**Kick-off: adjustable-stroke pneumatic cylinder**

Builders of small automatic machines want a short double-acting air cylinder that pushes, clamps or ejects work, with a stroke their setters can shorten when the product changes. At present they move brackets to do this. We plan 20,000 a year.

**What it must do**
- Push and pull with at least 550 N at 6 bar, before friction.
- Give a full stroke of at least 20 mm, which a setter can shorten by at least 15 mm from outside with hand spanners. The retracted position must not move, and the setting must hold.
- Carry 2 kg of tooling at up to 500 mm/s and arrive softly at both ends of the full stroke. The softness must be adjustable from outside.
- Work at up to 10 bar and stand 15 bar proof pressure.
- Run from -20 to 70 °C on filtered air without oil.

The tooling has its own guides, so the rod takes no planned side load and may turn.

**What it must fit**
- Either end bolts to the machine, following ISO 15552: a 35 mm locating hole, and M6 screws on a 38 mm square that reach 16 mm into the cylinder.
- The tooling has an M12x1.25 thread, 24 mm deep. With the rod retracted, its shoulder stands 30 mm from the front mounting face.
- Air fittings are G1/4 to ISO 228.
- The body must fit a 60 mm square, fittings excluded.
- Everything, including its travel, must fit in 340 mm of length.
- Mass must not exceed 1.5 kg, because some units ride on moving slides.

**Who makes it**
We are a pneumatics maker and do our own metalwork. We cannot vacuum-impregnate porous metal, and we stock no ready-plated bar. Every cylinder gets a leak test before it ships.

---

**Getting 550 N between four fixed screws**

The M12 tool thread needs a shoulder behind it, so I take a 16 mm rod, which leaves a 2 mm step all round. A 32 mm bore would then have π/4 × (32² - 16²) = 603 mm² and give only 362 N at 6 bar. A 50 mm bore has a radius of 25 mm, but the M6 screws on the 38 mm square come within 23.9 mm of the axis, so it runs into them. A 40 mm bore fits. Its area is π/4 × (40² - 16²) = 1,056 mm², which gives 633 N at 6 bar, 1,056 N at 10 bar and 1,583 N at the 15 bar proof.

**Shortening one end of the stroke only**

An adjusting screw through the rear cap would be simple, but it would stop the return and so move the retracted position. A collar on the front rod has the same fault. The stop has to catch the rod as it extends, so I run the rod out through the rear cap and put a threaded sleeve on it. The sleeve lands on the rear cap. The ring area is then the same on both sides of the piston, and so is the force.

I choose a 25 mm stroke and 20 mm of adjustment. The rear thread is M12x1.25, so each turn takes off 1.25 mm and 16 turns cover the range. It is 39 mm long: 20 for adjustment, 12 for the sleeve's thread, 6 for the lock nut and 1 to spare. If the sleeve were threaded from end to end, it could not pass the plain rod, and the rod's thread would have to run in through the air seal. So only the sleeve's outer 12 mm is threaded. The rest is bored to 16.5 mm or more and slides over the 16 mm rod.

A polyurethane bumper, 5 mm thick, snaps into the sleeve's mouth. It bears on a ring of about 306 mm², so 1,056 N presses it at 3.5 MPa. Taking 25 MPa as its modulus, its stiffness is 25 × 306 / 5 = 1,530 N/mm and it gives 0.7 mm at 10 bar.

**Stopping softly in a short body**

Each end gets an air cushion. An aluminium sleeve, 20 mm in diameter and 28 mm long, enters a floating seal in the cap. The trapped air can then leave only past an adjustable needle. Braking lasts about 20 mm at the rear and 19 mm at the front.

These sleeves need depth. Separate chambers between caps and barrel would add about 56 mm to a swept length of 303 mm and break the 340 mm limit. I put the cavity inside the cap instead, round the rod, where the port opens into it. When the piston sets off again, the bought cushion seal lifts off its seat and lets fresh air reach the piston.

A moulded polyurethane bumper on each face of the piston stands 2 mm proud of the hub and takes what the cushion leaves. The rear one sets the retracted position. At full extension the stop lands first, with the front inner bumper still 1 mm from its cap.

**One corner, two threads**

The caps must be held to the barrel, and the customer needs M6 threads in the same corners. Separate screws outside the 38 mm square would sit about 10 mm further out along the diagonal. With 10 mm heads they would need 62 mm across before any outer wall, and the limit is 60. Both jobs therefore go to one screw. Its head is 23.5 mm long, lies in a well in the cap and has an M6 thread inside for the machine's screw. The cap stays 53 mm square.

Long tie rods could also hold the caps. They would clamp both caps at once and add four loose pieces. I prefer a barrel with four tapped lobes, so that each cap can be fitted and tightened by itself. At 6 N m a screw clamps with 6 / (0.18 × 0.006) = 5,556 N, or about 5.5 kN. Proof pressure asks 1,583 / 4 = 396 N of it.

**Materials and making**

The barrel is extruded 6063-T6. At this volume we use about 1.5 km of profile a year, which justifies a die. The 2.75 mm wall sees 1.5 × 20 / 2.75 = 11 MPa at proof. The bore is honed and hard anodised.

The caps are die-cast A380, and both are alike. In iron they would add more than 0.5 kg and break the mass limit. Pockets open to the mounting face core out the thick places. Since we can't impregnate, the caps are dipped in epoxy with the working faces masked. The bores are turned so that bush, seals and spigot share an axis.

The rods are C45, turned, ground undersize, hard chromed here and polished. The front rod's M10x1.25 stud passes through both cushion sleeves and the piston and screws into the rear rod, so one joint clamps everything. At 20 N m the clamp is about 11 kN. That puts 11,100 / 52.8 = 210 MPa on the stud's 8.2 mm relief and 141 MPa on the sleeve's floor. An 11 mm ground pilot keeps the two rods in line.

Piston and cushion sleeves are turned from 6061-T6. The stop sleeve is turned from free-cutting steel and zinc plated. Needles and their retainers are nickel-plated brass from the lathe. The cap screws are cold-headed, which suits 160,000 a year. Bumpers and port plugs are injection moulded.

I buy the seals, O-rings, piston guide ring, nuts and rod bushes. The bushes have a bronze and PTFE lining, because the air brings no oil. All three kinds of O-ring groove squeeze their rings by about 20%.

**Putting it together**

1. Put a cushion sleeve, the O-ring, the piston and the second sleeve on the front rod. Tighten the rear rod on it with thread locker, using the flats on both rods.
2. Add guide ring, piston seal and inner bumpers, grease, and slide the group into the barrel.
3. Build each cap aside with bush, seals, needle and retainer. Push it on over a fitting cone and tighten its screws crosswise.
4. Fit stop, lock nut and rod nut. Test for leaks at 10 bar from each port, then plug the ports.

**Check against the brief**

- Force: met, 633 N each way at 6 bar before friction.
- Stroke: met, 25 mm. At 10 bar the bumper at each end gives up to 0.7 mm more. It shortens by 20 mm, and the setting does not move the retracted position.
- Holding the setting: the lock nut jams against the sleeve. To be tested under repeated blows.
- 2 kg at 500 mm/s: to be tested. With about 0.6 kg of moving parts the energy is ½ × 2.6 × 0.5² = 0.33 J. If the stop bumper takes all of it at 10 bar, it gives about 1.6 mm and peaks near 2.5 kN, with only 0.1 mm left to the rod wiper. That rests on an assumed modulus, and polyurethane softens towards 70 °C, so the bumper needs a deeper recess or a stiffer pad before release.
- Soft arrival at full stroke: both cushions are there and adjust from outside. To be tested.
- 10 bar working, 15 bar proof: barrel and screws have ample margin by the sums above, 11 MPa against a yield of at least 170 MPa and 396 N against 5.5 kN. The castings are to be proved.
- -20 to 70 °C and dry air: to be tested on seals and bumpers.
- Mounting, rod end and ports: met. The rod's shoulder stands at 30 mm, less up to 0.7 mm when 10 bar presses the rear bumper. The M6 thread starts 4 mm below the mounting face, so a screw reaching 16 mm engages 12 mm. At 6 N m it pulls as hard as the cap screw clamps and can lift that screw's head off its seat. A lower torque limit, allowing for scatter in friction, is still to be worked out.
- Body: met, 53 mm square, or 53.7 mm high over the port plugs.
- Length: met, 278 mm, and 303 mm with travel.
- Mass: about 1.2 kg by estimate, under 1.5. To be weighed.

Some weak spots stay open, and we must ask the machine builders what cycle time they need. At full stroke the cushions already brake 20 of the 25 mm on the return and 19 on the way out, which costs cycle time. Shortening the stroke takes the same amount off the front cushion, and from 19 mm none is left, so the stop bumper takes the blow. With the stop set in by more than 5 mm, the whole return runs through the rear needle and may be slow. The gap at the stop can pinch a finger and must lie behind the machine's guard. The builders have yet to confirm that they can guard it; if not, the stop needs a cover, which isn't in the model yet. Without impregnation a porous cap can still leak, and the leak test has to catch it.

design.py (build123d, millimetres) builds the pieces and their assembly, and ends with product, the parts list, where each made piece names the folder of its shop programs. Its other words: bodies: what moves as one, the first standing still; joins: how the copies of a body hold; joints: a tree, each at 0 in the pose drawn; after: joints that move first; holds_by: the pair that keeps a setting, or hand, or load; loose: taken away before the rest moves; flexible: thin and springy; stops: copies that meet at the end of a range; order: each copy with the way it comes from, and how far; show: about six seconds of the product at work; comes_out: pulls right out; yearly: how many are made in a year; spec: the ratings, loads, sizes and flows of such a product.

FILE: design.py
"""Adjustable-stroke air cylinder: bore 40, stroke 25, with an air cushion at each end of the full stroke.

The stop takes up to 20 off the extension, and as much off the front cushion; its own bumper then takes the blow.
"""
from math import cos, pi, radians, tan

from build123d import *


BORE = 40
STROKE, ADJUST = 25, 20
POSE = 7
SLIP = 0.05  # comes off a spigot that slips into its hole
EDGE, BREAK = 0.5, 0.3  # plain chamfers
LEAD_L = 1.5  # 30 degree lead-in for the seals, in the barrel and on the rods
LEAD = LEAD_L * tan(radians(30))
FLARE = 0.8  # what the same lead-in adds to the mouth of a small bore
DRAFT, CORE_DRAFT = 1, 1.5  # the sides of caps and stop bumper lean by their draft

# Barrel
BARREL_L, BARREL_D, LOBE_W, LOBE_ROOT = 74, 45.5, 10.5, 1
BOLTS = 38  # ISO 15552: four M6 on this square
M6, M6_PITCH, M6_CORE, M6_CLEAR = 6, 1, 5, 6.4
LOBE_HOLE, LOBE_DRILL, LOBE_TAP = 4.5, 20, 17

# End cap: z = 0 is the mounting face, the boss points to +z, the port to +y
CAP, CAP_T, CAP_R, PORT_FACE = 53, 30, 2.5, 25.7
BOSS_D, BOSS_L, BOSS_EDGE = 34.9, 18, 1.5  # ISO 15552 spigot 35 d11
HUB_D, POCKET, POCKET_R, POST_R, WEB_DEPTH = 36.5, 47, 1.3, 6.7, 6
POCKET_DEPTH, SHORT_DEPTH, WEB_W, PORT_PAD, CAST_STOCK = 26, 15, 3.5, 18.5, 0.4
WELL_D, WELL_DEPTH = 10.2, 24  # counterbores for the screw heads, depth
SPIGOT_L = 6
SPIGOT_END = -CAP_T - SPIGOT_L
MOUTH_D = 20
ROD_CLEAR, CAVITY_D, CAVITY_END, CAVITY_MOUTH = 16.5, 21, -8, 23.5
BUSH_D, BUSH_L, BUSH_TOP = 18, 15, 8  # ISO 3547 bush in an H7 seat
# Grooves: diameter at the root, z of the lower wall, width
WIPER_GROOVE = (22, 10.5, 5.5)
CUSHION_GROOVE = (26, SPIGOT_END + 1.8, 4.8)
SPIGOT_GROOVE = (37.6, SPIGOT_END + 1.8, 2)
CUSHION_SEAT = CUSHION_GROOVE[1] + CUSHION_GROOVE[2]
KIDNEY_R, KIDNEY_W, KIDNEY_DEPTH, KIDNEY_FROM, KIDNEY_ARC = 15, 2.4, 9.5, 55, 45  # cores out the thick place under the port
PORT_X, PORT_Z = 5, -16
PORT_D, PORT_PITCH, PORT_CORE, PORT_TAP, PORT_DEPTH = 13.16, 1.337, 11.8, 15.5, 18  # G1/4 to ISO 228, 12.5 deep and the tap's lead
NEEDLE_X, NEEDLE_Z = -8, -21.5
GLAND_D, GLAND_PITCH, GLAND_CORE, GLAND_TAP, GLAND_DEPTH = 10, 0.75, 9.3, 5.8, 7  # M10x0.75, depths
VALVE_D, VALVE_DEPTH, SEAT_D, SEAT_DEPTH = 7, 13.7, 3, 22
DUCT_D, DUCT_AT, DUCT_DEPTH = 2, (-7, 13.2), 12.5

# Cushion needle and its retainer
NEEDLE_D, NEEDLE_PITCH, NEEDLE_HEAD, NEEDLE_KEY, NEEDLE_SOCKET = 5, 0.5, 5, 2.05, 2  # M5x0.5, for a 2 key
NEEDLE_PILOT, NEEDLE_NECK = 2.6, (4.3, 0, 1.3)
COLLAR_D, COLLAR_L, STEM_D, TIP_D, CONE_L = 6.9, 3.1, 3.6, 1.8, 2.4
NEEDLE_GROOVE = (5.4, -2.2, 1.3)
NEEDLE_IN, NEEDLE_OUT = 1, 0.5  # travel to the seat and to the retainer
RETAINER_L, RETAINER_NOSE, NOSE_D, DISH_D, DISH_DEPTH, SLOT_W, SLOT_DEPTH = 6.8, 2.8, 9, 8.4, 1.7, 1.6, 1

# Rods
ROD_D = 16
ROD_PLAY, CHROME = 0.03, 0.02  # the rods are ground undersize, to be f7 once plated
END_D, END_PITCH, END_L, END_EDGE = 12, 1.25, 24, 1  # ISO 15552 rod end M12x1.25
SHOULDER_OUT = 30  # ISO 15552: from the mounting face to the retracted rod's shoulder
FLATS, FLATS_L = 14, 6
RELIEF, RELIEF_W = 1.8, 2.5  # thread relief (off the diameter, width)
PILOT_D, PILOT_IN, STUD_D, STUD_PITCH, STUD_L = 11, 13, 10, 1.25, 16  # M10x1.25 rod joint
PILOT_PLAY, PILOT_RELIEF = 0.015, (10.5, -2, 2)  # g6 in H7, undercut at the shoulder
SOCKET_PILOT, SOCKET_TAP, SOCKET_CORE, SOCKET_DEPTH = 14.5, 32, 8.8, 35
JOINT_GROOVE = (8.6, -22, 2)

# Piston, with a hub on each face that carries a bumper
PISTON_D, PISTON_L, PISTON_HUB, PISTON_HUB_L = 39.4, 32, 23.5, 3
PISTON_FACE = PISTON_L / 2 - PISTON_HUB_L
SEAL_GROOVE, GUIDE_GROOVE, BUMPER_GROOVE = (32, -8, 3.6), (37, -0.5, 10), (22, PISTON_FACE, 1.5)
SPEAR_D, SPEAR_L, SPEAR_BORE, SPEAR_FLOOR, SPEAR_TIP, SPEAR_TAPER = 20, 28, 16.2, 5, 18, 2.5
BUMPER_D, BUMPER_T, BUMPER_LAND, VENT_W, VENT_DEPTH = 38, 5, 31, 4, 1.2
CHECK_D, CHECK_T, NOTCH_W, NOTCH_DEPTH = 25.2, 4.2, 4, 1.2  # the cushion seal floats in its groove

# Stroke stop
SLEEVE_D, SLEEVE_L, SLEEVE_AF, SLEEVE_HEX, SLEEVE_EDGE = 29.5, 35, 27, 10, 1.2
SLEEVE_THREAD, NECK_D, NECK_L, NECK_GRIP, BARB_D = 12, 22, 5, 0.3, 23
BARB_GROOVE = (23.3, 3, 2.5)
PAD_D, PAD_T = 30, 5
RECESS_D, RECESS_DEPTH = 21, 1.5  # keeps the pad off the wiper
NUT_AF, NUT_T, TAIL = 18, 6, 1  # ISO 4035 with a fine thread; the rod stands TAIL out of the lock nut
ROD_NUT_GAP = 1

# Cap screw and dust plug
HEAD_D, HEAD_L, KEY_AF, KEY_DEPTH = 9.8, 23.5, 6.1, 3.5  # for a 6 key, lengths
SHANK_L, MOUNT_TAP, MOUNT_DEPTH = 20, 18, 20
FLANGE_D, FLANGE_T, PLUG_D, PLUG_L, PLUG_WALL = 15, 1.5, 12.2, 7, 1.5  # 0.4 tight in the port's core
PLUG_MOUTH = 10.5
PLUG_TAPER = 3

# O-rings: bore, cord
BARREL_RING, JOINT_RING, NEEDLE_RING = (37.5, 1.5), (8.5, 1.5), (5, 1)

# Lengths that follow, along the axis from the barrel's middle with the rod retracted
FACE = BARREL_L / 2 + CAP_T
PISTON_AT = -FACE - SPIGOT_END + BUMPER_T + PISTON_FACE
STACK = PISTON_L + 2 * SPEAR_FLOOR
PAD_AT = -FACE - BOSS_L - STROKE
FRONT_L = FACE + SHOULDER_OUT - PISTON_AT - STACK / 2
REAR_L = PISTON_AT - STACK / 2 - PAD_AT + PAD_T + SLEEVE_L + NUT_T + TAIL
REAR_THREAD = TAIL + NUT_T + SLEEVE_THREAD + ADJUST
PILOT_L = STACK + PILOT_IN
FLARE_L = FLARE / 2 * LEAD_L / LEAD
CONE_TOP = GLAND_DEPTH + NEEDLE_OUT + NEEDLE_IN - VALVE_DEPTH + CONE_L * (STEM_D - SEAT_D) / (STEM_D - TIP_D)

# Turned outlines as (diameter, z)
ROD, PILOT, SPIGOT = ROD_D - ROD_PLAY - 2 * CHROME, PILOT_D - PILOT_PLAY, BORE - SLIP
STUD_OUTLINE = [(STUD_D - 2 * END_EDGE, -PILOT_L - STUD_L), (STUD_D, END_EDGE - PILOT_L - STUD_L), (STUD_D, -PILOT_L),
                (PILOT, FLARE_L - PILOT_L), (PILOT, 0)]
ROD_FOOT = [(ROD, BREAK), (ROD - 2 * BREAK, 0)]
PILOT_SEAT = [(PILOT_D + 2 * BREAK, 0), (PILOT_D, BREAK * LEAD_L / LEAD), (PILOT_D, SOCKET_PILOT)]
SPIGOT_OUTLINE = [(SPIGOT - 2 * EDGE, SPIGOT_END), (SPIGOT, SPIGOT_END + EDGE), (SPIGOT, -CAP_T)]
CAP_BORES = [(CAVITY_MOUTH + FLARE, SPIGOT_END), (CAVITY_MOUTH, SPIGOT_END + FLARE_L), (CAVITY_MOUTH, -CAP_T), (CAVITY_D, -CAP_T),
             (CAVITY_D, CAVITY_END), (BUSH_D + 2 * EDGE, CAVITY_END), (BUSH_D, BUSH_TOP - BUSH_L), (BUSH_D, BUSH_TOP),
             (ROD_CLEAR, BUSH_TOP), (ROD_CLEAR, WIPER_GROOVE[1] + 1)]
BOSS_MOUTH = [(MOUTH_D + FLARE, BOSS_L), (MOUTH_D, BOSS_L - FLARE_L), (MOUTH_D, WIPER_GROOVE[1])]
PISTON_END = [(PISTON_HUB - 2 * EDGE, PISTON_L / 2), (PISTON_HUB, PISTON_L / 2 - 2 * EDGE), (PISTON_HUB, PISTON_FACE),
              (PISTON_D - 2 * EDGE, PISTON_FACE), (PISTON_D, PISTON_FACE - EDGE)]
PISTON_MOUTH = [(PILOT_D + FLARE, PISTON_L / 2), (PILOT_D, PISTON_L / 2 - FLARE_L)]
NEEDLE_POINT = [(TIP_D, CONE_TOP - CONE_L), (STEM_D, CONE_TOP), (STEM_D, -COLLAR_L), (COLLAR_D, -COLLAR_L), (COLLAR_D, 0)]
NEEDLE_TOP = [(NEEDLE_D - 0.8, NEEDLE_HEAD), (NEEDLE_D, NEEDLE_HEAD - 0.4), (NEEDLE_D, 0)]
SPEAR_OUTLINE = [(SPEAR_TIP, SPEAR_L), (SPEAR_D, SPEAR_L - SPEAR_TAPER), (SPEAR_D, 0)]
SLEEVE_BORES = [(NECK_D + 2 * EDGE, 0), (NECK_D, EDGE), (NECK_D, NECK_L + EDGE), (ROD_CLEAR, NECK_L + EDGE),
                (ROD_CLEAR, SLEEVE_L - SLEEVE_THREAD)]
UP, DOWN = (Align.CENTER, Align.CENTER, Align.MIN), (Align.CENTER, Align.CENTER, Align.MAX)


def rod_end(tip, thread):
    """Outline from a rod's tip to the end of the seal lead-in behind its shoulder."""
    return [(END_D - 2 * END_EDGE, tip), (END_D, tip - END_EDGE), (END_D, tip - thread),
            (ROD - 2 * LEAD, tip - thread), (ROD, tip - thread - LEAD_L)]


def revolved(outline, solid=True):
    """An outline of (diameter, z) revolved about z; a solid one is closed along the axis."""
    ends = [(0, outline[-1][1]), (0, outline[0][1])] if solid else []
    with BuildPart() as body:
        with BuildSketch(Plane.XZ):
            with BuildLine():
                Polyline([(d / 2, z) for d, z in outline + ends], close=True)
            make_face()
        revolve(axis=Axis.Z)
    return body.part


def ring(d1, d2, z, width):
    return revolved([(d1, z), (d2, z), (d2, z + width), (d1, z + width)], solid=False)


def drilled(d, top, depth):
    """A blind hole toward -z, with the point of a 140 degree drill."""
    return revolved([(0, top), (d, top), (d, top - depth), (0, top - depth - d / 2 * tan(radians(20)))], solid=False)


def taper(length, angle=DRAFT):
    """What a draft takes off a diameter."""
    return 2 * length * tan(radians(angle))


def spanner_flats(shoulder):
    """What the mill takes off a rod behind its shoulder."""
    with BuildPart() as cuts:
        with Locations((0, 0, shoulder)), GridLocations(FLATS + ROD_D, 0, 2, 1):
            Box(ROD_D, ROD_D, FLATS_L, align=DOWN)
    return cuts.part


def make_barrel():
    with BuildPart() as barrel:
        with BuildSketch() as section:
            Circle(BARREL_D / 2)
            for angle in (45, -45):
                SlotCenterToCenter(BOLTS / cos(radians(45)), LOBE_W, rotation=angle)
            fillet([v for v in section.vertices() if abs(v.center().length - BARREL_D / 2) < 0.01 and abs(v.Y) > 1], LOBE_ROOT)
            with GridLocations(BOLTS, BOLTS, 2, 2):
                Circle(LOBE_HOLE / 2, mode=Mode.SUBTRACT)
        extrude(amount=BARREL_L)
        add(revolved([(BORE + 2 * LEAD, 0), (BORE, LEAD_L), (BORE, BARREL_L - LEAD_L), (BORE + 2 * LEAD, BARREL_L)]), mode=Mode.SUBTRACT)
        with Locations(Rot(180, 0, 0), Pos(0, 0, BARREL_L)), GridLocations(BOLTS, BOLTS, 2, 2):
            Cylinder(M6_CORE / 2, LOBE_DRILL, align=DOWN, mode=Mode.SUBTRACT)
            Cylinder(M6 / 2, LOBE_TAP, align=DOWN, mode=Mode.SUBTRACT)
    return barrel.part


def cap_block():
    """The cap's square as cast: a rim, four corner posts and the hub, cored out between them."""
    face = Plane((0, 0, CAST_STOCK), x_dir=(1, 0, 0), z_dir=(0, 0, -1))
    with BuildSketch() as cross:
        Rectangle(POCKET, POCKET)
        with GridLocations(BOLTS + CAP - 2 * POST_R, BOLTS + CAP - 2 * POST_R, 2, 2):
            RectangleRounded(CAP, CAP, POST_R, mode=Mode.SUBTRACT)
        fillet([v for v in cross.vertices() if max(abs(v.X), abs(v.Y)) > POCKET / 2 - 0.01], POCKET_R)
    with BuildSketch(face) as cores:
        add(cross.sketch)
        Circle(HUB_D / 2, mode=Mode.SUBTRACT)
        smooth = [v.center() for v in cores.vertices()]
        for angle in (45, -45):
            Rectangle(2 * CAP, WEB_W, rotation=angle, mode=Mode.SUBTRACT)
        with Locations((PORT_X, -CAP / 2)):
            Rectangle(PORT_PAD, CAP / 2, mode=Mode.SUBTRACT)
        fillet([v for v in cores.vertices() if v.center() not in smooth], POCKET_R)
    with BuildPart() as deep:
        for core in cores.sketch.faces():
            extrude(core, SHORT_DEPTH if core.center().Y > HUB_D / 4 else POCKET_DEPTH, taper=CORE_DRAFT)
        fillet([e for floors in deep.faces().filter_by(Plane.XY).group_by(Axis.Z)[:2] for e in floors.edges()], EDGE)
    with BuildPart() as shallow:
        extrude(face * cross.sketch, WEB_DEPTH, taper=CORE_DRAFT)
        add(revolved([(HUB_D, CAST_STOCK), (HUB_D + taper(CAP_T, CORE_DRAFT), CAST_STOCK - CAP_T)]), mode=Mode.SUBTRACT)
    with BuildPart() as block:
        with BuildSketch(Plane.XY.offset(-CAP_T - CAST_STOCK)):
            RectangleRounded(CAP, CAP, CAP_R)
        extrude(amount=CAP_T + 2 * CAST_STOCK, taper=DRAFT)
        add(deep.part, mode=Mode.SUBTRACT)
        add(shallow.part, mode=Mode.SUBTRACT)
    return block.part


def spigot_core():
    with BuildPart() as core:
        with BuildSketch(Plane.XY.offset(SPIGOT_END - CAST_STOCK)):
            with BuildLine(mode=Mode.PRIVATE):
                arc = CenterArc((0, 0), KIDNEY_R, KIDNEY_FROM, KIDNEY_ARC)
            SlotArc(arc, KIDNEY_W)
        extrude(amount=KIDNEY_DEPTH, taper=CORE_DRAFT)
        fillet(core.edges().group_by(Axis.Z)[-1], EDGE)
    return core.part


def make_end_cap():
    top = Plane((0, PORT_FACE, 0), x_dir=(1, 0, 0), z_dir=(0, 1, 0))
    with BuildPart() as cap:
        add(cap_block())
        for machined in (top, Plane.XY, -Plane.XY.offset(-CAP_T)):
            split(bisect_by=machined, keep=Keep.BOTTOM)
        Cylinder(BOSS_D / 2, BOSS_L, align=UP)
        fillet(cap.edges().sort_by(Axis.Z)[-1], BOSS_EDGE)
        add(revolved(SPIGOT_OUTLINE))
        add(spigot_core(), mode=Mode.SUBTRACT)
        add(ring(BORE, *SPIGOT_GROOVE), mode=Mode.SUBTRACT)
        add(revolved(CAP_BORES), mode=Mode.SUBTRACT)
        add(revolved(BOSS_MOUTH), mode=Mode.SUBTRACT)
        for d, z, width in (WIPER_GROOVE, CUSHION_GROOVE):
            with Locations((0, 0, z)):
                Cylinder(d / 2, width, align=UP, mode=Mode.SUBTRACT)
        with GridLocations(BOLTS, BOLTS, 2, 2):
            CounterBoreHole(M6_CLEAR / 2, WELL_D / 2, WELL_DEPTH)
        with Locations(top * Pos(PORT_X, -PORT_Z)):
            CounterBoreHole(PORT_CORE / 2, PORT_D / 2, PORT_TAP, PORT_DEPTH)
        with Locations(top * Pos(NEEDLE_X, -NEEDLE_Z)):
            for d, depth in ((GLAND_D, GLAND_TAP), (GLAND_CORE, GLAND_DEPTH), (VALVE_D, VALVE_DEPTH), (SEAT_D, SEAT_DEPTH)):
                Hole(d / 2, depth)
            with Locations((0, 0, -GLAND_DEPTH)):  # lead-in for the needle's O-ring
                Cone(VALVE_D / 2, (VALVE_D + FLARE) / 2, FLARE_L, align=DOWN, mode=Mode.SUBTRACT)
        with Locations((*DUCT_AT, SPIGOT_END)):  # from the chamber to the needle
            Cylinder(DUCT_D / 2, DUCT_DEPTH, align=UP, mode=Mode.SUBTRACT)
    return cap.part


def make_cap_screw():
    """Its long head carries the M6 mounting thread behind the socket."""
    with BuildPart() as screw:
        Cylinder(HEAD_D / 2, HEAD_L, align=UP)
        Cylinder(M6 / 2, SHANK_L, align=DOWN)
        rims = screw.edges().filter_by(GeomType.CIRCLE).sort_by(Axis.Z)
        chamfer([rims[0], rims[-1]], EDGE)
        with BuildSketch(Plane.XY.offset(HEAD_L)):
            RegularPolygon(KEY_AF / 2, 6, major_radius=False)
        extrude(amount=-KEY_DEPTH, mode=Mode.SUBTRACT)
        with Locations((0, 0, HEAD_L - KEY_DEPTH)):
            Cylinder(M6 / 2, MOUNT_TAP - KEY_DEPTH, align=DOWN, mode=Mode.SUBTRACT)
        add(drilled(M6_CORE, HEAD_L, MOUNT_DEPTH), mode=Mode.SUBTRACT)
    return screw.part


def make_front_rod():
    # As made it keeps a centre hole in each end
    with BuildPart() as rod:
        add(revolved(rod_end(FRONT_L + END_L, END_L) + ROD_FOOT + STUD_OUTLINE[::-1]))
        for groove in ((END_D - RELIEF, FRONT_L, RELIEF_W), (STUD_D - RELIEF, -PILOT_L - RELIEF_W, RELIEF_W), PILOT_RELIEF, JOINT_GROOVE):
            add(ring(ROD_D, *groove), mode=Mode.SUBTRACT)
        add(spanner_flats(FRONT_L), mode=Mode.SUBTRACT)
    return rod.part


def make_rear_rod():
    with BuildPart() as rod:
        add(revolved(rod_end(REAR_L, REAR_THREAD) + ROD_FOOT + PILOT_SEAT))
        add(ring(ROD_D, END_D - RELIEF, REAR_L - REAR_THREAD, RELIEF_W), mode=Mode.SUBTRACT)
        add(spanner_flats(REAR_L - REAR_THREAD), mode=Mode.SUBTRACT)  # inside the stop, short of the wiper
        Cylinder(STUD_D / 2, SOCKET_TAP, align=UP, mode=Mode.SUBTRACT)
        add(drilled(SOCKET_CORE, 0, SOCKET_DEPTH), rotation=(180, 0, 0), mode=Mode.SUBTRACT)
    return rod.part


def make_piston():
    with BuildPart() as piston:
        add(revolved(PISTON_END + [(PISTON_D, 0), (PILOT_D, 0)] + PISTON_MOUTH[::-1], solid=False))
        add(ring(BORE, *BUMPER_GROOVE), mode=Mode.SUBTRACT)
        mirror(about=Plane.XY)
        for groove in (SEAL_GROOVE, GUIDE_GROOVE):
            add(ring(BORE, *groove), mode=Mode.SUBTRACT)
    return piston.part


def make_cushion_sleeve():
    """A cup that clears the rod's inner end; its floor is centred on the pilot and clamped against the piston."""
    with BuildPart() as sleeve:
        add(revolved(SPEAR_OUTLINE))
        with Locations((0, 0, SPEAR_L)):
            CounterBoreHole(PILOT_D / 2, SPEAR_BORE / 2, SPEAR_L - SPEAR_FLOOR)
    return sleeve.part


def make_needle():
    with BuildPart() as needle:
        add(revolved(NEEDLE_POINT + NEEDLE_TOP[::-1]))
        for groove in (NEEDLE_GROOVE, NEEDLE_NECK):
            add(ring(VALVE_D, *groove), mode=Mode.SUBTRACT)
        add(drilled(NEEDLE_KEY, NEEDLE_HEAD - NEEDLE_SOCKET, NEEDLE_PILOT - NEEDLE_SOCKET), mode=Mode.SUBTRACT)
        with BuildSketch(Plane.XY.offset(NEEDLE_HEAD)):
            RegularPolygon(NEEDLE_KEY / 2, 6, major_radius=False)
        extrude(amount=-NEEDLE_SOCKET, mode=Mode.SUBTRACT)
    return needle.part


def make_retainer():
    """Carries the needle's thread; the needle's collar can't pass it."""
    with BuildPart() as retainer:
        with Locations((0, 0, RETAINER_NOSE)):
            Cylinder(GLAND_D / 2, RETAINER_L - RETAINER_NOSE, align=UP)
            Cylinder(NOSE_D / 2, RETAINER_NOSE, align=DOWN)
        chamfer(retainer.edges().sort_by(Axis.Z)[-1], EDGE)
        add(revolved([(DISH_D, RETAINER_L), (NEEDLE_D, RETAINER_L - DISH_DEPTH), (NEEDLE_D, 0)]), mode=Mode.SUBTRACT)
        with Locations((0, 0, RETAINER_L)):
            Box(2 * GLAND_D, SLOT_W, SLOT_DEPTH, align=DOWN, mode=Mode.SUBTRACT)
    return retainer.part


def make_stop_sleeve():
    with BuildPart() as sleeve:
        Cylinder(SLEEVE_D / 2, SLEEVE_L, align=UP)
        chamfer(sleeve.edges().sort_by(Axis.Z)[-1], SLEEVE_EDGE)
        with BuildSketch(Plane.XY.offset(SLEEVE_L)):
            Circle(SLEEVE_D)
            RegularPolygon(SLEEVE_AF / 2, 6, major_radius=False, mode=Mode.SUBTRACT)
        extrude(amount=-SLEEVE_HEX, mode=Mode.SUBTRACT)
        add(revolved(SLEEVE_BORES), mode=Mode.SUBTRACT)
        add(ring(ROD_CLEAR, *BARB_GROOVE), mode=Mode.SUBTRACT)
        Hole(END_D / 2)
    return sleeve.part


def make_stop_bumper():
    """The barb on its neck snaps into the sleeve's groove."""
    neck, catch = NECK_D + NECK_GRIP, BARB_GROOVE[1]
    with BuildPart() as bumper:
        with BuildSketch():
            Circle(PAD_D / 2)
        extrude(amount=-PAD_T, taper=DRAFT)
        chamfer(bumper.edges().sort_by(Axis.Z)[0], EDGE)
        add(revolved([(neck, 0), (neck, catch), (BARB_D, catch + EDGE / 2), (BARB_D, catch + EDGE), (NECK_D - EDGE, NECK_L)]))
        add(revolved([(ROD_CLEAR + taper(PAD_T + NECK_L), -PAD_T), (ROD_CLEAR, NECK_L)]), mode=Mode.SUBTRACT)
        add(revolved([(RECESS_D, -PAD_T), (RECESS_D - EDGE, RECESS_DEPTH - PAD_T)]), mode=Mode.SUBTRACT)
    return bumper.part


def make_inner_bumper():
    """Its lip snaps over the piston's hub. Its land meets the cap outside the cushion duct, and the vents let air past."""
    lip_d, _, lip_t = BUMPER_GROOVE
    with BuildPart() as bumper:
        with BuildSketch():
            Circle(BUMPER_D / 2)
        extrude(amount=-BUMPER_T, taper=DRAFT)
        add(revolved([(lip_d, 0), (lip_d, -lip_t), (PISTON_HUB, -lip_t), (PISTON_HUB + taper(BUMPER_T), -BUMPER_T)]), mode=Mode.SUBTRACT)
        with BuildSketch(Plane.XY.offset(-BUMPER_T)):
            Circle(BUMPER_LAND / 2)
            for angle in (0, 90):
                Rectangle(BORE, VENT_W, rotation=angle)
        extrude(amount=VENT_DEPTH, mode=Mode.SUBTRACT)
    return bumper.part


def make_dust_plug():
    """A tapered cup that sticks in the crests of the port's thread."""
    with BuildPart() as plug:
        Cylinder(FLANGE_D / 2, FLANGE_T, align=UP)
        with BuildSketch():
            Circle(PLUG_D / 2)
        extrude(amount=-PLUG_L, taper=PLUG_TAPER)
        hollow = PLUG_D - 2 * PLUG_WALL
        add(revolved([(PLUG_MOUTH, FLANGE_T), (PLUG_MOUTH - taper(FLANGE_T, PLUG_TAPER), 0), (hollow, -EDGE),
                      (hollow - taper(PLUG_L, PLUG_TAPER), PLUG_WALL - PLUG_L)]), mode=Mode.SUBTRACT)
        rims = plug.edges().filter_by(GeomType.CIRCLE).group_by(Axis.Z)
        fillet(rims[1] + rims[-1], EDGE)
    return plug.part


def make_nut():
    with BuildPart() as nut:
        with BuildSketch():
            RegularPolygon(NUT_AF / 2, 6, major_radius=False)
            Circle(END_D / 2, mode=Mode.SUBTRACT)
        extrude(amount=NUT_T)
        chamfer(nut.edges().filter_by(GeomType.CIRCLE), EDGE)
        add(revolved([(NUT_AF - 1, 0), (NUT_AF - 1 + NUT_T / tan(radians(30)), NUT_T / 2), (NUT_AF - 1, NUT_T)]), mode=Mode.INTERSECT)
    return nut.part


def make_bush():
    # Drawn without its joint and chamfers
    return ring(ROD_D, BUSH_D, 0, BUSH_L)


def make_rod_seal():
    """A U-cup that opens toward the air, with a wiper lip in the boss's mouth."""
    d, _, h = WIPER_GROOVE
    lip = ROD_D - 0.5
    return revolved([(lip, 0.5), (ROD_D + 1.5, 0.2), ((ROD_D + d) / 2, h / 2), (d - 1.5, 0.2), (d + 0.5, 0.5), (d - 0.4, h), (MOUTH_D - 0.4, h),
                     (ROD_D + 1.6, h + 1.8), (lip, h + 1.8), (ROD_D + 0.6, h - 1)], solid=False)


def make_cushion_seal():
    """A check valve. Trapped air presses its lip on the sleeve and its back (z = 0) on the groove's wall;
    fresh air pushes it off that wall, and flows round its rim and through the notches."""
    lip = SPEAR_D - 0.5
    with BuildPart() as seal:
        add(revolved([(lip, 1 - CHECK_T), (SPEAR_D + 1, 0.6 - CHECK_T), (SPEAR_D + 2.5, -CHECK_T / 2), (CHECK_D - 2, -CHECK_T),
                      (CHECK_D, -CHECK_T), (CHECK_D, 0), (SPEAR_D + 0.6, 0)], solid=False))
        with Locations((0, 0, -CHECK_T)), PolarLocations(CHECK_D / 2, 6):
            Box(3, NOTCH_W, NOTCH_DEPTH, align=UP, mode=Mode.SUBTRACT)
    return seal.part


def make_piston_seal():
    with BuildPart() as seal:
        with BuildSketch(Plane.XZ), Locations(((BORE + SEAL_GROOVE[0]) / 4, 0)):
            SlotOverall(4.6, 3)
        revolve(axis=Axis.Z)
    return seal.part


def make_wear_ring():
    d, _, width = GUIDE_GROOVE
    with BuildPart() as band:
        add(ring(d, BORE - 2 * SLIP, 0.1, width - 0.2))
        Box(BORE, 1.5, width, align=(Align.MIN, Align.CENTER, Align.MIN), mode=Mode.SUBTRACT)
    return band.part


def make_o_ring(bore, cord):
    with BuildPart() as o_ring:
        Torus((bore + cord) / 2, cord / 2)
    return o_ring.part


def middle(groove):
    return Pos(0, 0, groove[1] + groove[2] / 2)


def rearward(y, turn=0):
    """A place on the axis with z toward the stop."""
    return Pos(0, y, CAP / 2) * Rot(90, 0, 0) * Rot(0, 0, turn)


def forward(y, turn=0):
    return Rot(0, 0, 180) * rearward(-y, turn)


CAPS = [rearward(-FACE), forward(FACE)]
PORTS = [cap * Pos(PORT_X, PORT_FACE, PORT_Z) * Rot(-90, 0, 0) for cap in CAPS]
VALVES = [cap * Pos(NEEDLE_X, PORT_FACE - GLAND_DEPTH, NEEDLE_Z) * Rot(-90, 0, 0) for cap in CAPS]
PISTON_Y, SLEEVE_Y = PISTON_AT + POSE, PAD_AT - PAD_T + POSE
FLATS_TURN, SLOT_TURN = -30, 45

if __name__ == "__main__":
    cap, screw, spear, needle, retainer = make_end_cap(), make_cap_screw(), make_cushion_sleeve(), make_needle(), make_retainer()
    bumper, plug, nut, bush = make_inner_bumper(), make_dust_plug(), make_nut(), make_bush()
    rod_seal, cushion_seal, barrel_ring, needle_ring = make_rod_seal(), make_cushion_seal(), make_o_ring(*BARREL_RING), make_o_ring(*NEEDLE_RING)
    corners = GridLocations(BOLTS, BOLTS, 2, 2).locations
    front_rod = forward(PISTON_Y + STACK / 2, FLATS_TURN)
    assembly = Compound(children=[
        forward(-BARREL_L / 2) * make_barrel(),  # Barrel-1
        *[at * cap for at in CAPS],  # End cap
        *[at * corner * Pos(0, 0, -WELL_DEPTH) * screw for at in CAPS for corner in corners],  # Cap screw
        *[at * Pos(0, 0, BUSH_TOP - BUSH_L) * bush for at in CAPS],  # Rod bush
        *[at * Pos(0, 0, WIPER_GROOVE[1]) * rod_seal for at in CAPS],  # Rod seal
        *[at * Pos(0, 0, CUSHION_SEAT) * cushion_seal for at in CAPS],  # Cushion seal
        *[at * middle(SPIGOT_GROOVE) * barrel_ring for at in CAPS],  # Barrel O-ring
        *[at * Rot(0, 0, SLOT_TURN) * retainer for at in VALVES],  # Needle retainer
        *[at * Pos(0, 0, -NEEDLE_OUT) * needle for at in VALVES],  # Cushion needle
        *[at * Pos(0, 0, -NEEDLE_OUT) * middle(NEEDLE_GROOVE) * needle_ring for at in VALVES],  # Needle O-ring
        *[at * plug for at in PORTS],  # Dust plug
        forward(PISTON_Y) * make_piston(),  # Piston-1
        forward(PISTON_Y) * middle(SEAL_GROOVE) * make_piston_seal(),  # Piston seal-1
        forward(PISTON_Y + GUIDE_GROOVE[1]) * make_wear_ring(),  # Wear ring-1
        forward(PISTON_Y - PISTON_FACE) * bumper,  # Inner bumper-1
        rearward(PISTON_Y + PISTON_FACE) * bumper,  # Inner bumper-2
        rearward(PISTON_Y - PISTON_L / 2) * spear,  # Cushion sleeve-1
        forward(PISTON_Y + PISTON_L / 2) * spear,  # Cushion sleeve-2
        front_rod * make_front_rod(),  # Front rod-1
        front_rod * middle(JOINT_GROOVE) * make_o_ring(*JOINT_RING),  # Joint O-ring-1
        forward(FACE + SHOULDER_OUT + POSE + ROD_NUT_GAP) * nut,  # Rod nut-1
        rearward(PISTON_Y - STACK / 2) * make_rear_rod(),  # Rear rod-1
        rearward(SLEEVE_Y) * make_stop_sleeve(),  # Stop sleeve-1
        rearward(SLEEVE_Y) * make_stop_bumper(),  # Stop bumper-1
        rearward(SLEEVE_Y - SLEEVE_L) * nut,  # Lock nut-1
    ])


def thread(male, d, pitch, z0, z1, x=0, y=0):
    return {"male": male, "d": d, "pitch": pitch, "from": [x, y, z0], "to": [x, y, z1]}


def top_thread(d, pitch, depth, x, z):
    return {"male": False, "d": d, "pitch": pitch, "from": [x, PORT_FACE, z], "to": [x, PORT_FACE - depth, z]}


def thrust(bar):
    return round(bar / 10 * pi / 4 * (BORE**2 - ROD_D**2))


def air(n):
    """The way from a cap's port to its chamber."""
    return {"of": "air", "bar": 10, "in": (PORTS[n - 1] * Pos(0, 0, -PLUG_L - 3)).position,
            "out": (CAPS[n - 1] * Pos(0, -BUMPER_LAND / 2, SPIGOT_END - VENT_DEPTH / 2)).position}


def put(copies, way, travel):
    return {"put": copies, "from": way, "travel": travel}


def cap_steps(n, out, inward):
    """One cap, built aside with its bush, seals and needle."""
    return [{"group": f"valve {n}", "steps": [{"put": [f"Cushion needle-{n}"]}, put([f"Needle O-ring-{n}"], [0, 0, -1], 12),
                                              put([f"Needle retainer-{n}"], ABOVE, 10)]},
            {"group": f"cap {n}", "steps": [{"put": [f"End cap-{n}"]}, put([f"Rod bush-{n}"], inward, 55), put([f"Rod seal-{n}"], out, 15),
                                            put([f"Cushion seal-{n}"], inward, 15), put([f"Barrel O-ring-{n}"], inward, 12),
                                            put([f"@valve {n}"], ABOVE, 25)]}]


FRONT, REAR, ABOVE, CENTRE = [0, 1, 0], [0, -1, 0], [0, 0, 1], [0, 0, CAP / 2]
IN, OUT, TURNS = -POSE, STROKE - POSE, 360 * ADJUST / END_PITCH
SHUT, OPEN = -360 * NEEDLE_IN / NEEDLE_PITCH, 360 * NEEDLE_OUT / NEEDLE_PITCH
YELLOW_ZINC = "#d6c29c zinc steel"
NUT = {"bought": "ISO4035 M12x1.25", "material": "steel", "finish": YELLOW_ZINC}

product = {
    "name": "Adjustable-stroke pneumatic cylinder",
    "yearly": 20000,
    "pieces": {
        "Barrel": {"folder": "barrel", "material": "aluminium 6063-T6", "finish": "anodised aluminium",
                   "threads": [thread(False, M6, M6_PITCH, z, z + LOBE_TAP, x * BOLTS / 2, y * BOLTS / 2)
                               for z in (0, BARREL_L - LOBE_TAP) for x in (-1, 1) for y in (-1, 1)]},
        "End cap": {"folder": "end_cap", "material": "aluminium A380", "finish": "#c4c3c8 paint",
                    "threads": [top_thread(PORT_D, PORT_PITCH, PORT_TAP, PORT_X, PORT_Z),
                                top_thread(GLAND_D, GLAND_PITCH, GLAND_TAP, NEEDLE_X, NEEDLE_Z)]},
        "Cap screw": {"folder": "cap_screw", "material": "bolt steel 23MnB4", "finish": "nickel",
                      "threads": [thread(True, M6, M6_PITCH, -SHANK_L, -2 * M6_PITCH),
                                  thread(False, M6, M6_PITCH, HEAD_L - MOUNT_TAP, HEAD_L - KEY_DEPTH)]},
        "Front rod": {"folder": "front_rod", "material": "steel C45", "finish": "chrome",
                      "threads": [thread(True, END_D, END_PITCH, FRONT_L + RELIEF_W, FRONT_L + END_L),
                                  thread(True, STUD_D, STUD_PITCH, -PILOT_L - STUD_L, -PILOT_L - RELIEF_W)]},
        "Rear rod": {"folder": "rear_rod", "material": "steel C45", "finish": "chrome",
                     "threads": [thread(True, END_D, END_PITCH, REAR_L - REAR_THREAD + RELIEF_W, REAR_L),
                                 thread(False, STUD_D, STUD_PITCH, SOCKET_PILOT, SOCKET_TAP)]},
        "Piston": {"folder": "piston", "material": "aluminium 6061-T6", "finish": "aluminium"},
        "Cushion sleeve": {"folder": "cushion_sleeve", "material": "aluminium 6061-T6", "finish": "aluminium"},
        "Cushion needle": {"folder": "needle", "material": "brass C360", "finish": "nickel",
                           "threads": [thread(True, NEEDLE_D, NEEDLE_PITCH, NEEDLE_NECK[2], NEEDLE_HEAD)]},
        "Needle retainer": {"folder": "retainer", "material": "brass C360", "finish": "nickel",
                            "threads": [thread(True, GLAND_D, GLAND_PITCH, RETAINER_NOSE, RETAINER_L),
                                        thread(False, NEEDLE_D, NEEDLE_PITCH, 0, RETAINER_L - DISH_DEPTH)]},
        "Stop sleeve": {"folder": "stop_sleeve", "material": "free-cutting steel 11SMnPb30", "finish": YELLOW_ZINC,
                        "threads": [thread(False, END_D, END_PITCH, SLEEVE_L - SLEEVE_THREAD, SLEEVE_L)]},
        "Stop bumper": {"folder": "stop_bumper", "material": "TPU", "finish": "white plastic"},
        "Inner bumper": {"folder": "inner_bumper", "material": "TPU", "finish": "white plastic"},
        "Dust plug": {"folder": "dust_plug", "material": "LDPE", "finish": "#1830f0 plastic"},
        "Rod nut": NUT,
        "Lock nut": NUT,
        "Rod bush": {"bought": "wrapped composite bush 16 x 18 x 15", "material": "mild steel strip with sintered bronze and PTFE lining",
                     "finish": "tin-plated steel", "grams": 6},
        "Rod seal": {"bought": "pneumatic rod seal with wiper 16 x 22 x 7, 16 bar", "material": "rubber PU", "finish": "black rubber", "grams": 1.5},
        "Cushion seal": {"bought": "floating pneumatic cushion seal for a groove 20 x 26 x 4.8, 16 bar", "material": "rubber PU", "finish": "black rubber", "grams": 1},
        "Piston seal": {"bought": "double-acting pneumatic piston seal 40 x 32 x 3, 16 bar", "material": "rubber NBR", "finish": "black rubber", "grams": 1.6},
        "Wear ring": {"bought": "split piston guide ring 40 x 37 x 9.8", "material": "acetal (POM)", "finish": "white plastic", "grams": 2.4, "flexible": True},
        "Barrel O-ring": {"bought": "ORING %gx%g" % BARREL_RING, "material": "rubber NBR"},
        "Joint O-ring": {"bought": "ORING %gx%g" % JOINT_RING, "material": "rubber NBR"},
        "Needle O-ring": {"bought": "ORING %gx%g" % NEEDLE_RING, "material": "rubber NBR"},
    },
    "bodies": {
        "frame": ["Barrel-1", "End cap-1", "End cap-2"],
        "rod": ["Front rod-1", "Rear rod-1", "Piston-1", "Piston seal-1", "Wear ring-1", "Cushion sleeve-1", "Cushion sleeve-2",
                "Joint O-ring-1", "Inner bumper-1", "Inner bumper-2"],
        "rod nut": ["Rod nut-1"],
        "stop": ["Stop sleeve-1", "Stop bumper-1"],
        "lock nut": ["Lock nut-1"],
        **{f"needle {n}": [f"Cushion needle-{n}", f"Needle O-ring-{n}"] for n in (1, 2)},
        **{f"plug {n}": [f"Dust plug-{n}"] for n in (1, 2)},
    },
    "joins": [  # glue is thread locker
        ["Stop bumper-1", "Stop sleeve-1", "snap"], ["Rear rod-1", "Front rod-1", "glue"],
        *[[f"Inner bumper-{n}", "Piston-1", "snap"] for n in (1, 2)],
        *[[f"Cap screw-{n}", "Barrel-1", "glue"] for n in range(1, 9)],
        *[[f"{piece}-{n}", f"End cap-{n}", how] for n in (1, 2)
          for piece, how in (("Rod bush", "press"), ("Rod seal", "snap"), ("Needle retainer", "glue"))],
    ],
    "joints": [
        {"name": "stroke", "type": "turn-slide", "on": "frame", "moves": "rod", "at": CENTRE, "axis": FRONT, "range": [IN, OUT]},
        # The rated range; with the lock nut off, the sleeve also screws right off its rod
        {"name": "adjust", "type": "screw", "on": "rod", "moves": "stop", "at": CENTRE, "axis": FRONT, "pitch": END_PITCH,
         "range": [0, TURNS], "after": {"stroke.slide": IN, "lock": -180}, "holds_by": ["Lock nut-1", "Stop sleeve-1"]},
        {"name": "lock", "type": "screw", "on": "rod", "moves": "lock nut", "at": CENTRE, "axis": FRONT, "pitch": END_PITCH,
         "range": [-360 * (NUT_T + TAIL) / END_PITCH, TURNS], "after": {"stroke.slide": IN, "adjust": TURNS}, "comes_out": True,
         "holds_by": ["Lock nut-1", "Stop sleeve-1"]},
        # The rod nut runs free until it is jammed against the machine's rod end
        {"name": "jam", "type": "screw", "on": "rod", "moves": "rod nut", "at": CENTRE, "axis": FRONT, "pitch": END_PITCH,
         "range": [-360 * ROD_NUT_GAP / END_PITCH, 360 * (END_L - ROD_NUT_GAP) / END_PITCH], "comes_out": True},
        *[{"name": f"cushion {n}", "type": "screw", "on": "frame", "moves": f"needle {n}", "at": at.position, "axis": ABOVE,
           "pitch": NEEDLE_PITCH, "range": [SHUT, OPEN], "holds_by": [f"Needle O-ring-{n}", f"End cap-{n}"]} for n, at in enumerate(VALVES, 1)],
        *[{"name": f"unplug {n}", "type": "slide", "on": "frame", "moves": f"plug {n}", "at": at.position, "axis": ABOVE,
           "range": [0, 20], "loose": True} for n, at in enumerate(PORTS, 1)],
    ],
    "stops": [
        {"joint": "stroke.slide", "at": IN, "between": ["Inner bumper-1", "End cap-1"]},
        {"joint": "stroke.slide", "at": OUT, "between": ["Stop bumper-1", "End cap-1"]},
        {"joint": "adjust", "at": TURNS, "between": ["Stop sleeve-1", "Rear rod-1"]},
        *[{"joint": f"cushion {n}", "at": at, "between": [f"Cushion needle-{n}", f"{other}-{n}"]}
          for n in (1, 2) for at, other in ((SHUT, "End cap"), (OPEN, "Needle retainer"))],
    ],
    "order": [
        {"put": ["Barrel-1"]},
        # The rods are tightened to 20 N m by their flats
        {"group": "piston", "steps": [{"put": ["Front rod-1"]}, put(["Cushion sleeve-2"], REAR, 85), put(["Joint O-ring-1"], REAR, 45),
                                      put(["Piston-1"], REAR, 60), put(["Cushion sleeve-1"], REAR, 30), put(["Rear rod-1"], REAR, 30),
                                      put(["Wear ring-1"], FRONT, 150), put(["Piston seal-1"], REAR, 150),
                                      put(["Inner bumper-1"], REAR, 150), put(["Inner bumper-2"], FRONT, 150)]},
        put(["@piston"], FRONT, 200),
        # The caps go on over fitting cones and find their place on the rod; their screws take 6 N m, crosswise
        *cap_steps(1, REAR, FRONT), put(["@cap 1"], REAR, 135), put([f"Cap screw-{n}" for n in (1, 2, 3, 4)], REAR, 50),
        *cap_steps(2, FRONT, REAR), put(["@cap 2"], FRONT, 110), put([f"Cap screw-{n}" for n in (5, 6, 7, 8)], FRONT, 50),
        {"group": "stop", "steps": [{"put": ["Stop sleeve-1"]}, put(["Stop bumper-1"], FRONT, 10)]},
        put(["@stop"], REAR, 55), put(["Lock nut-1"], REAR, 12), put(["Rod nut-1"], FRONT, 30),
        # Every cylinder is tested for leaks at 10 bar from each port before it is plugged
        put(["Dust plug-1", "Dust plug-2"], ABOVE, 15),
    ],
    "show": [
        {"move": {"unplug 1": 20, "unplug 2": 20, "cushion 1": SHUT / 2, "cushion 2": SHUT / 2}, "seconds": 0.6},
        {"move": {"stroke.slide": OUT}, "seconds": 0.7},
        {"move": {"stroke.slide": IN}, "seconds": 0.7},
        {"move": {"lock": -180}, "seconds": 0.3},
        {"move": {"adjust": TURNS / 2}, "seconds": 1.4},
        {"move": {"lock": TURNS / 2}, "seconds": 1.1},
        {"move": {"stroke.slide": OUT - ADJUST / 2}, "seconds": 0.6},
        {"move": {"stroke.slide": IN}, "seconds": 0.6},
    ],
    "spec": {
        "size": [53, 278, None],
        # Mounting square, spigot, rod shoulder and rod thread are those of ISO 15552
        "mates": [*[[f"End cap-{n}", "G1/4 port", at.position, ABOVE] for n, at in enumerate(PORTS, 1)],
                  ["End cap-1", "ISO cylinder front 40", CAPS[0].position, REAR], ["End cap-2", "ISO cylinder front 40", CAPS[1].position, FRONT],
                  ["Front rod-1", "rod thread M12x1.25"]],
        # Theoretical thrust at 6 bar, before seal friction
        "work": [{"drive": "stroke.slide", "by": "fluid", "out": "stroke.slide", "travel": STROKE, "newtons": thrust(6), "rated": thrust(6)}],
        "loads": [{"in": "Barrel-1", "bar": 15}, {"joint": "stroke.slide", "newtons": thrust(10)}],
        "flows": [air(1) | {"open": {"stroke.slide": OUT}, "bore": 4}, air(2) | {"open": {"stroke.slide": IN}, "bore": 4},
                  *[air(n) | {"open": {"stroke.slide": end, f"cushion {n}": OPEN}, "shut": {"stroke.slide": end, f"cushion {n}": SHUT}}
                    for n, end in ((1, IN), (2, OUT))]],
    },
}
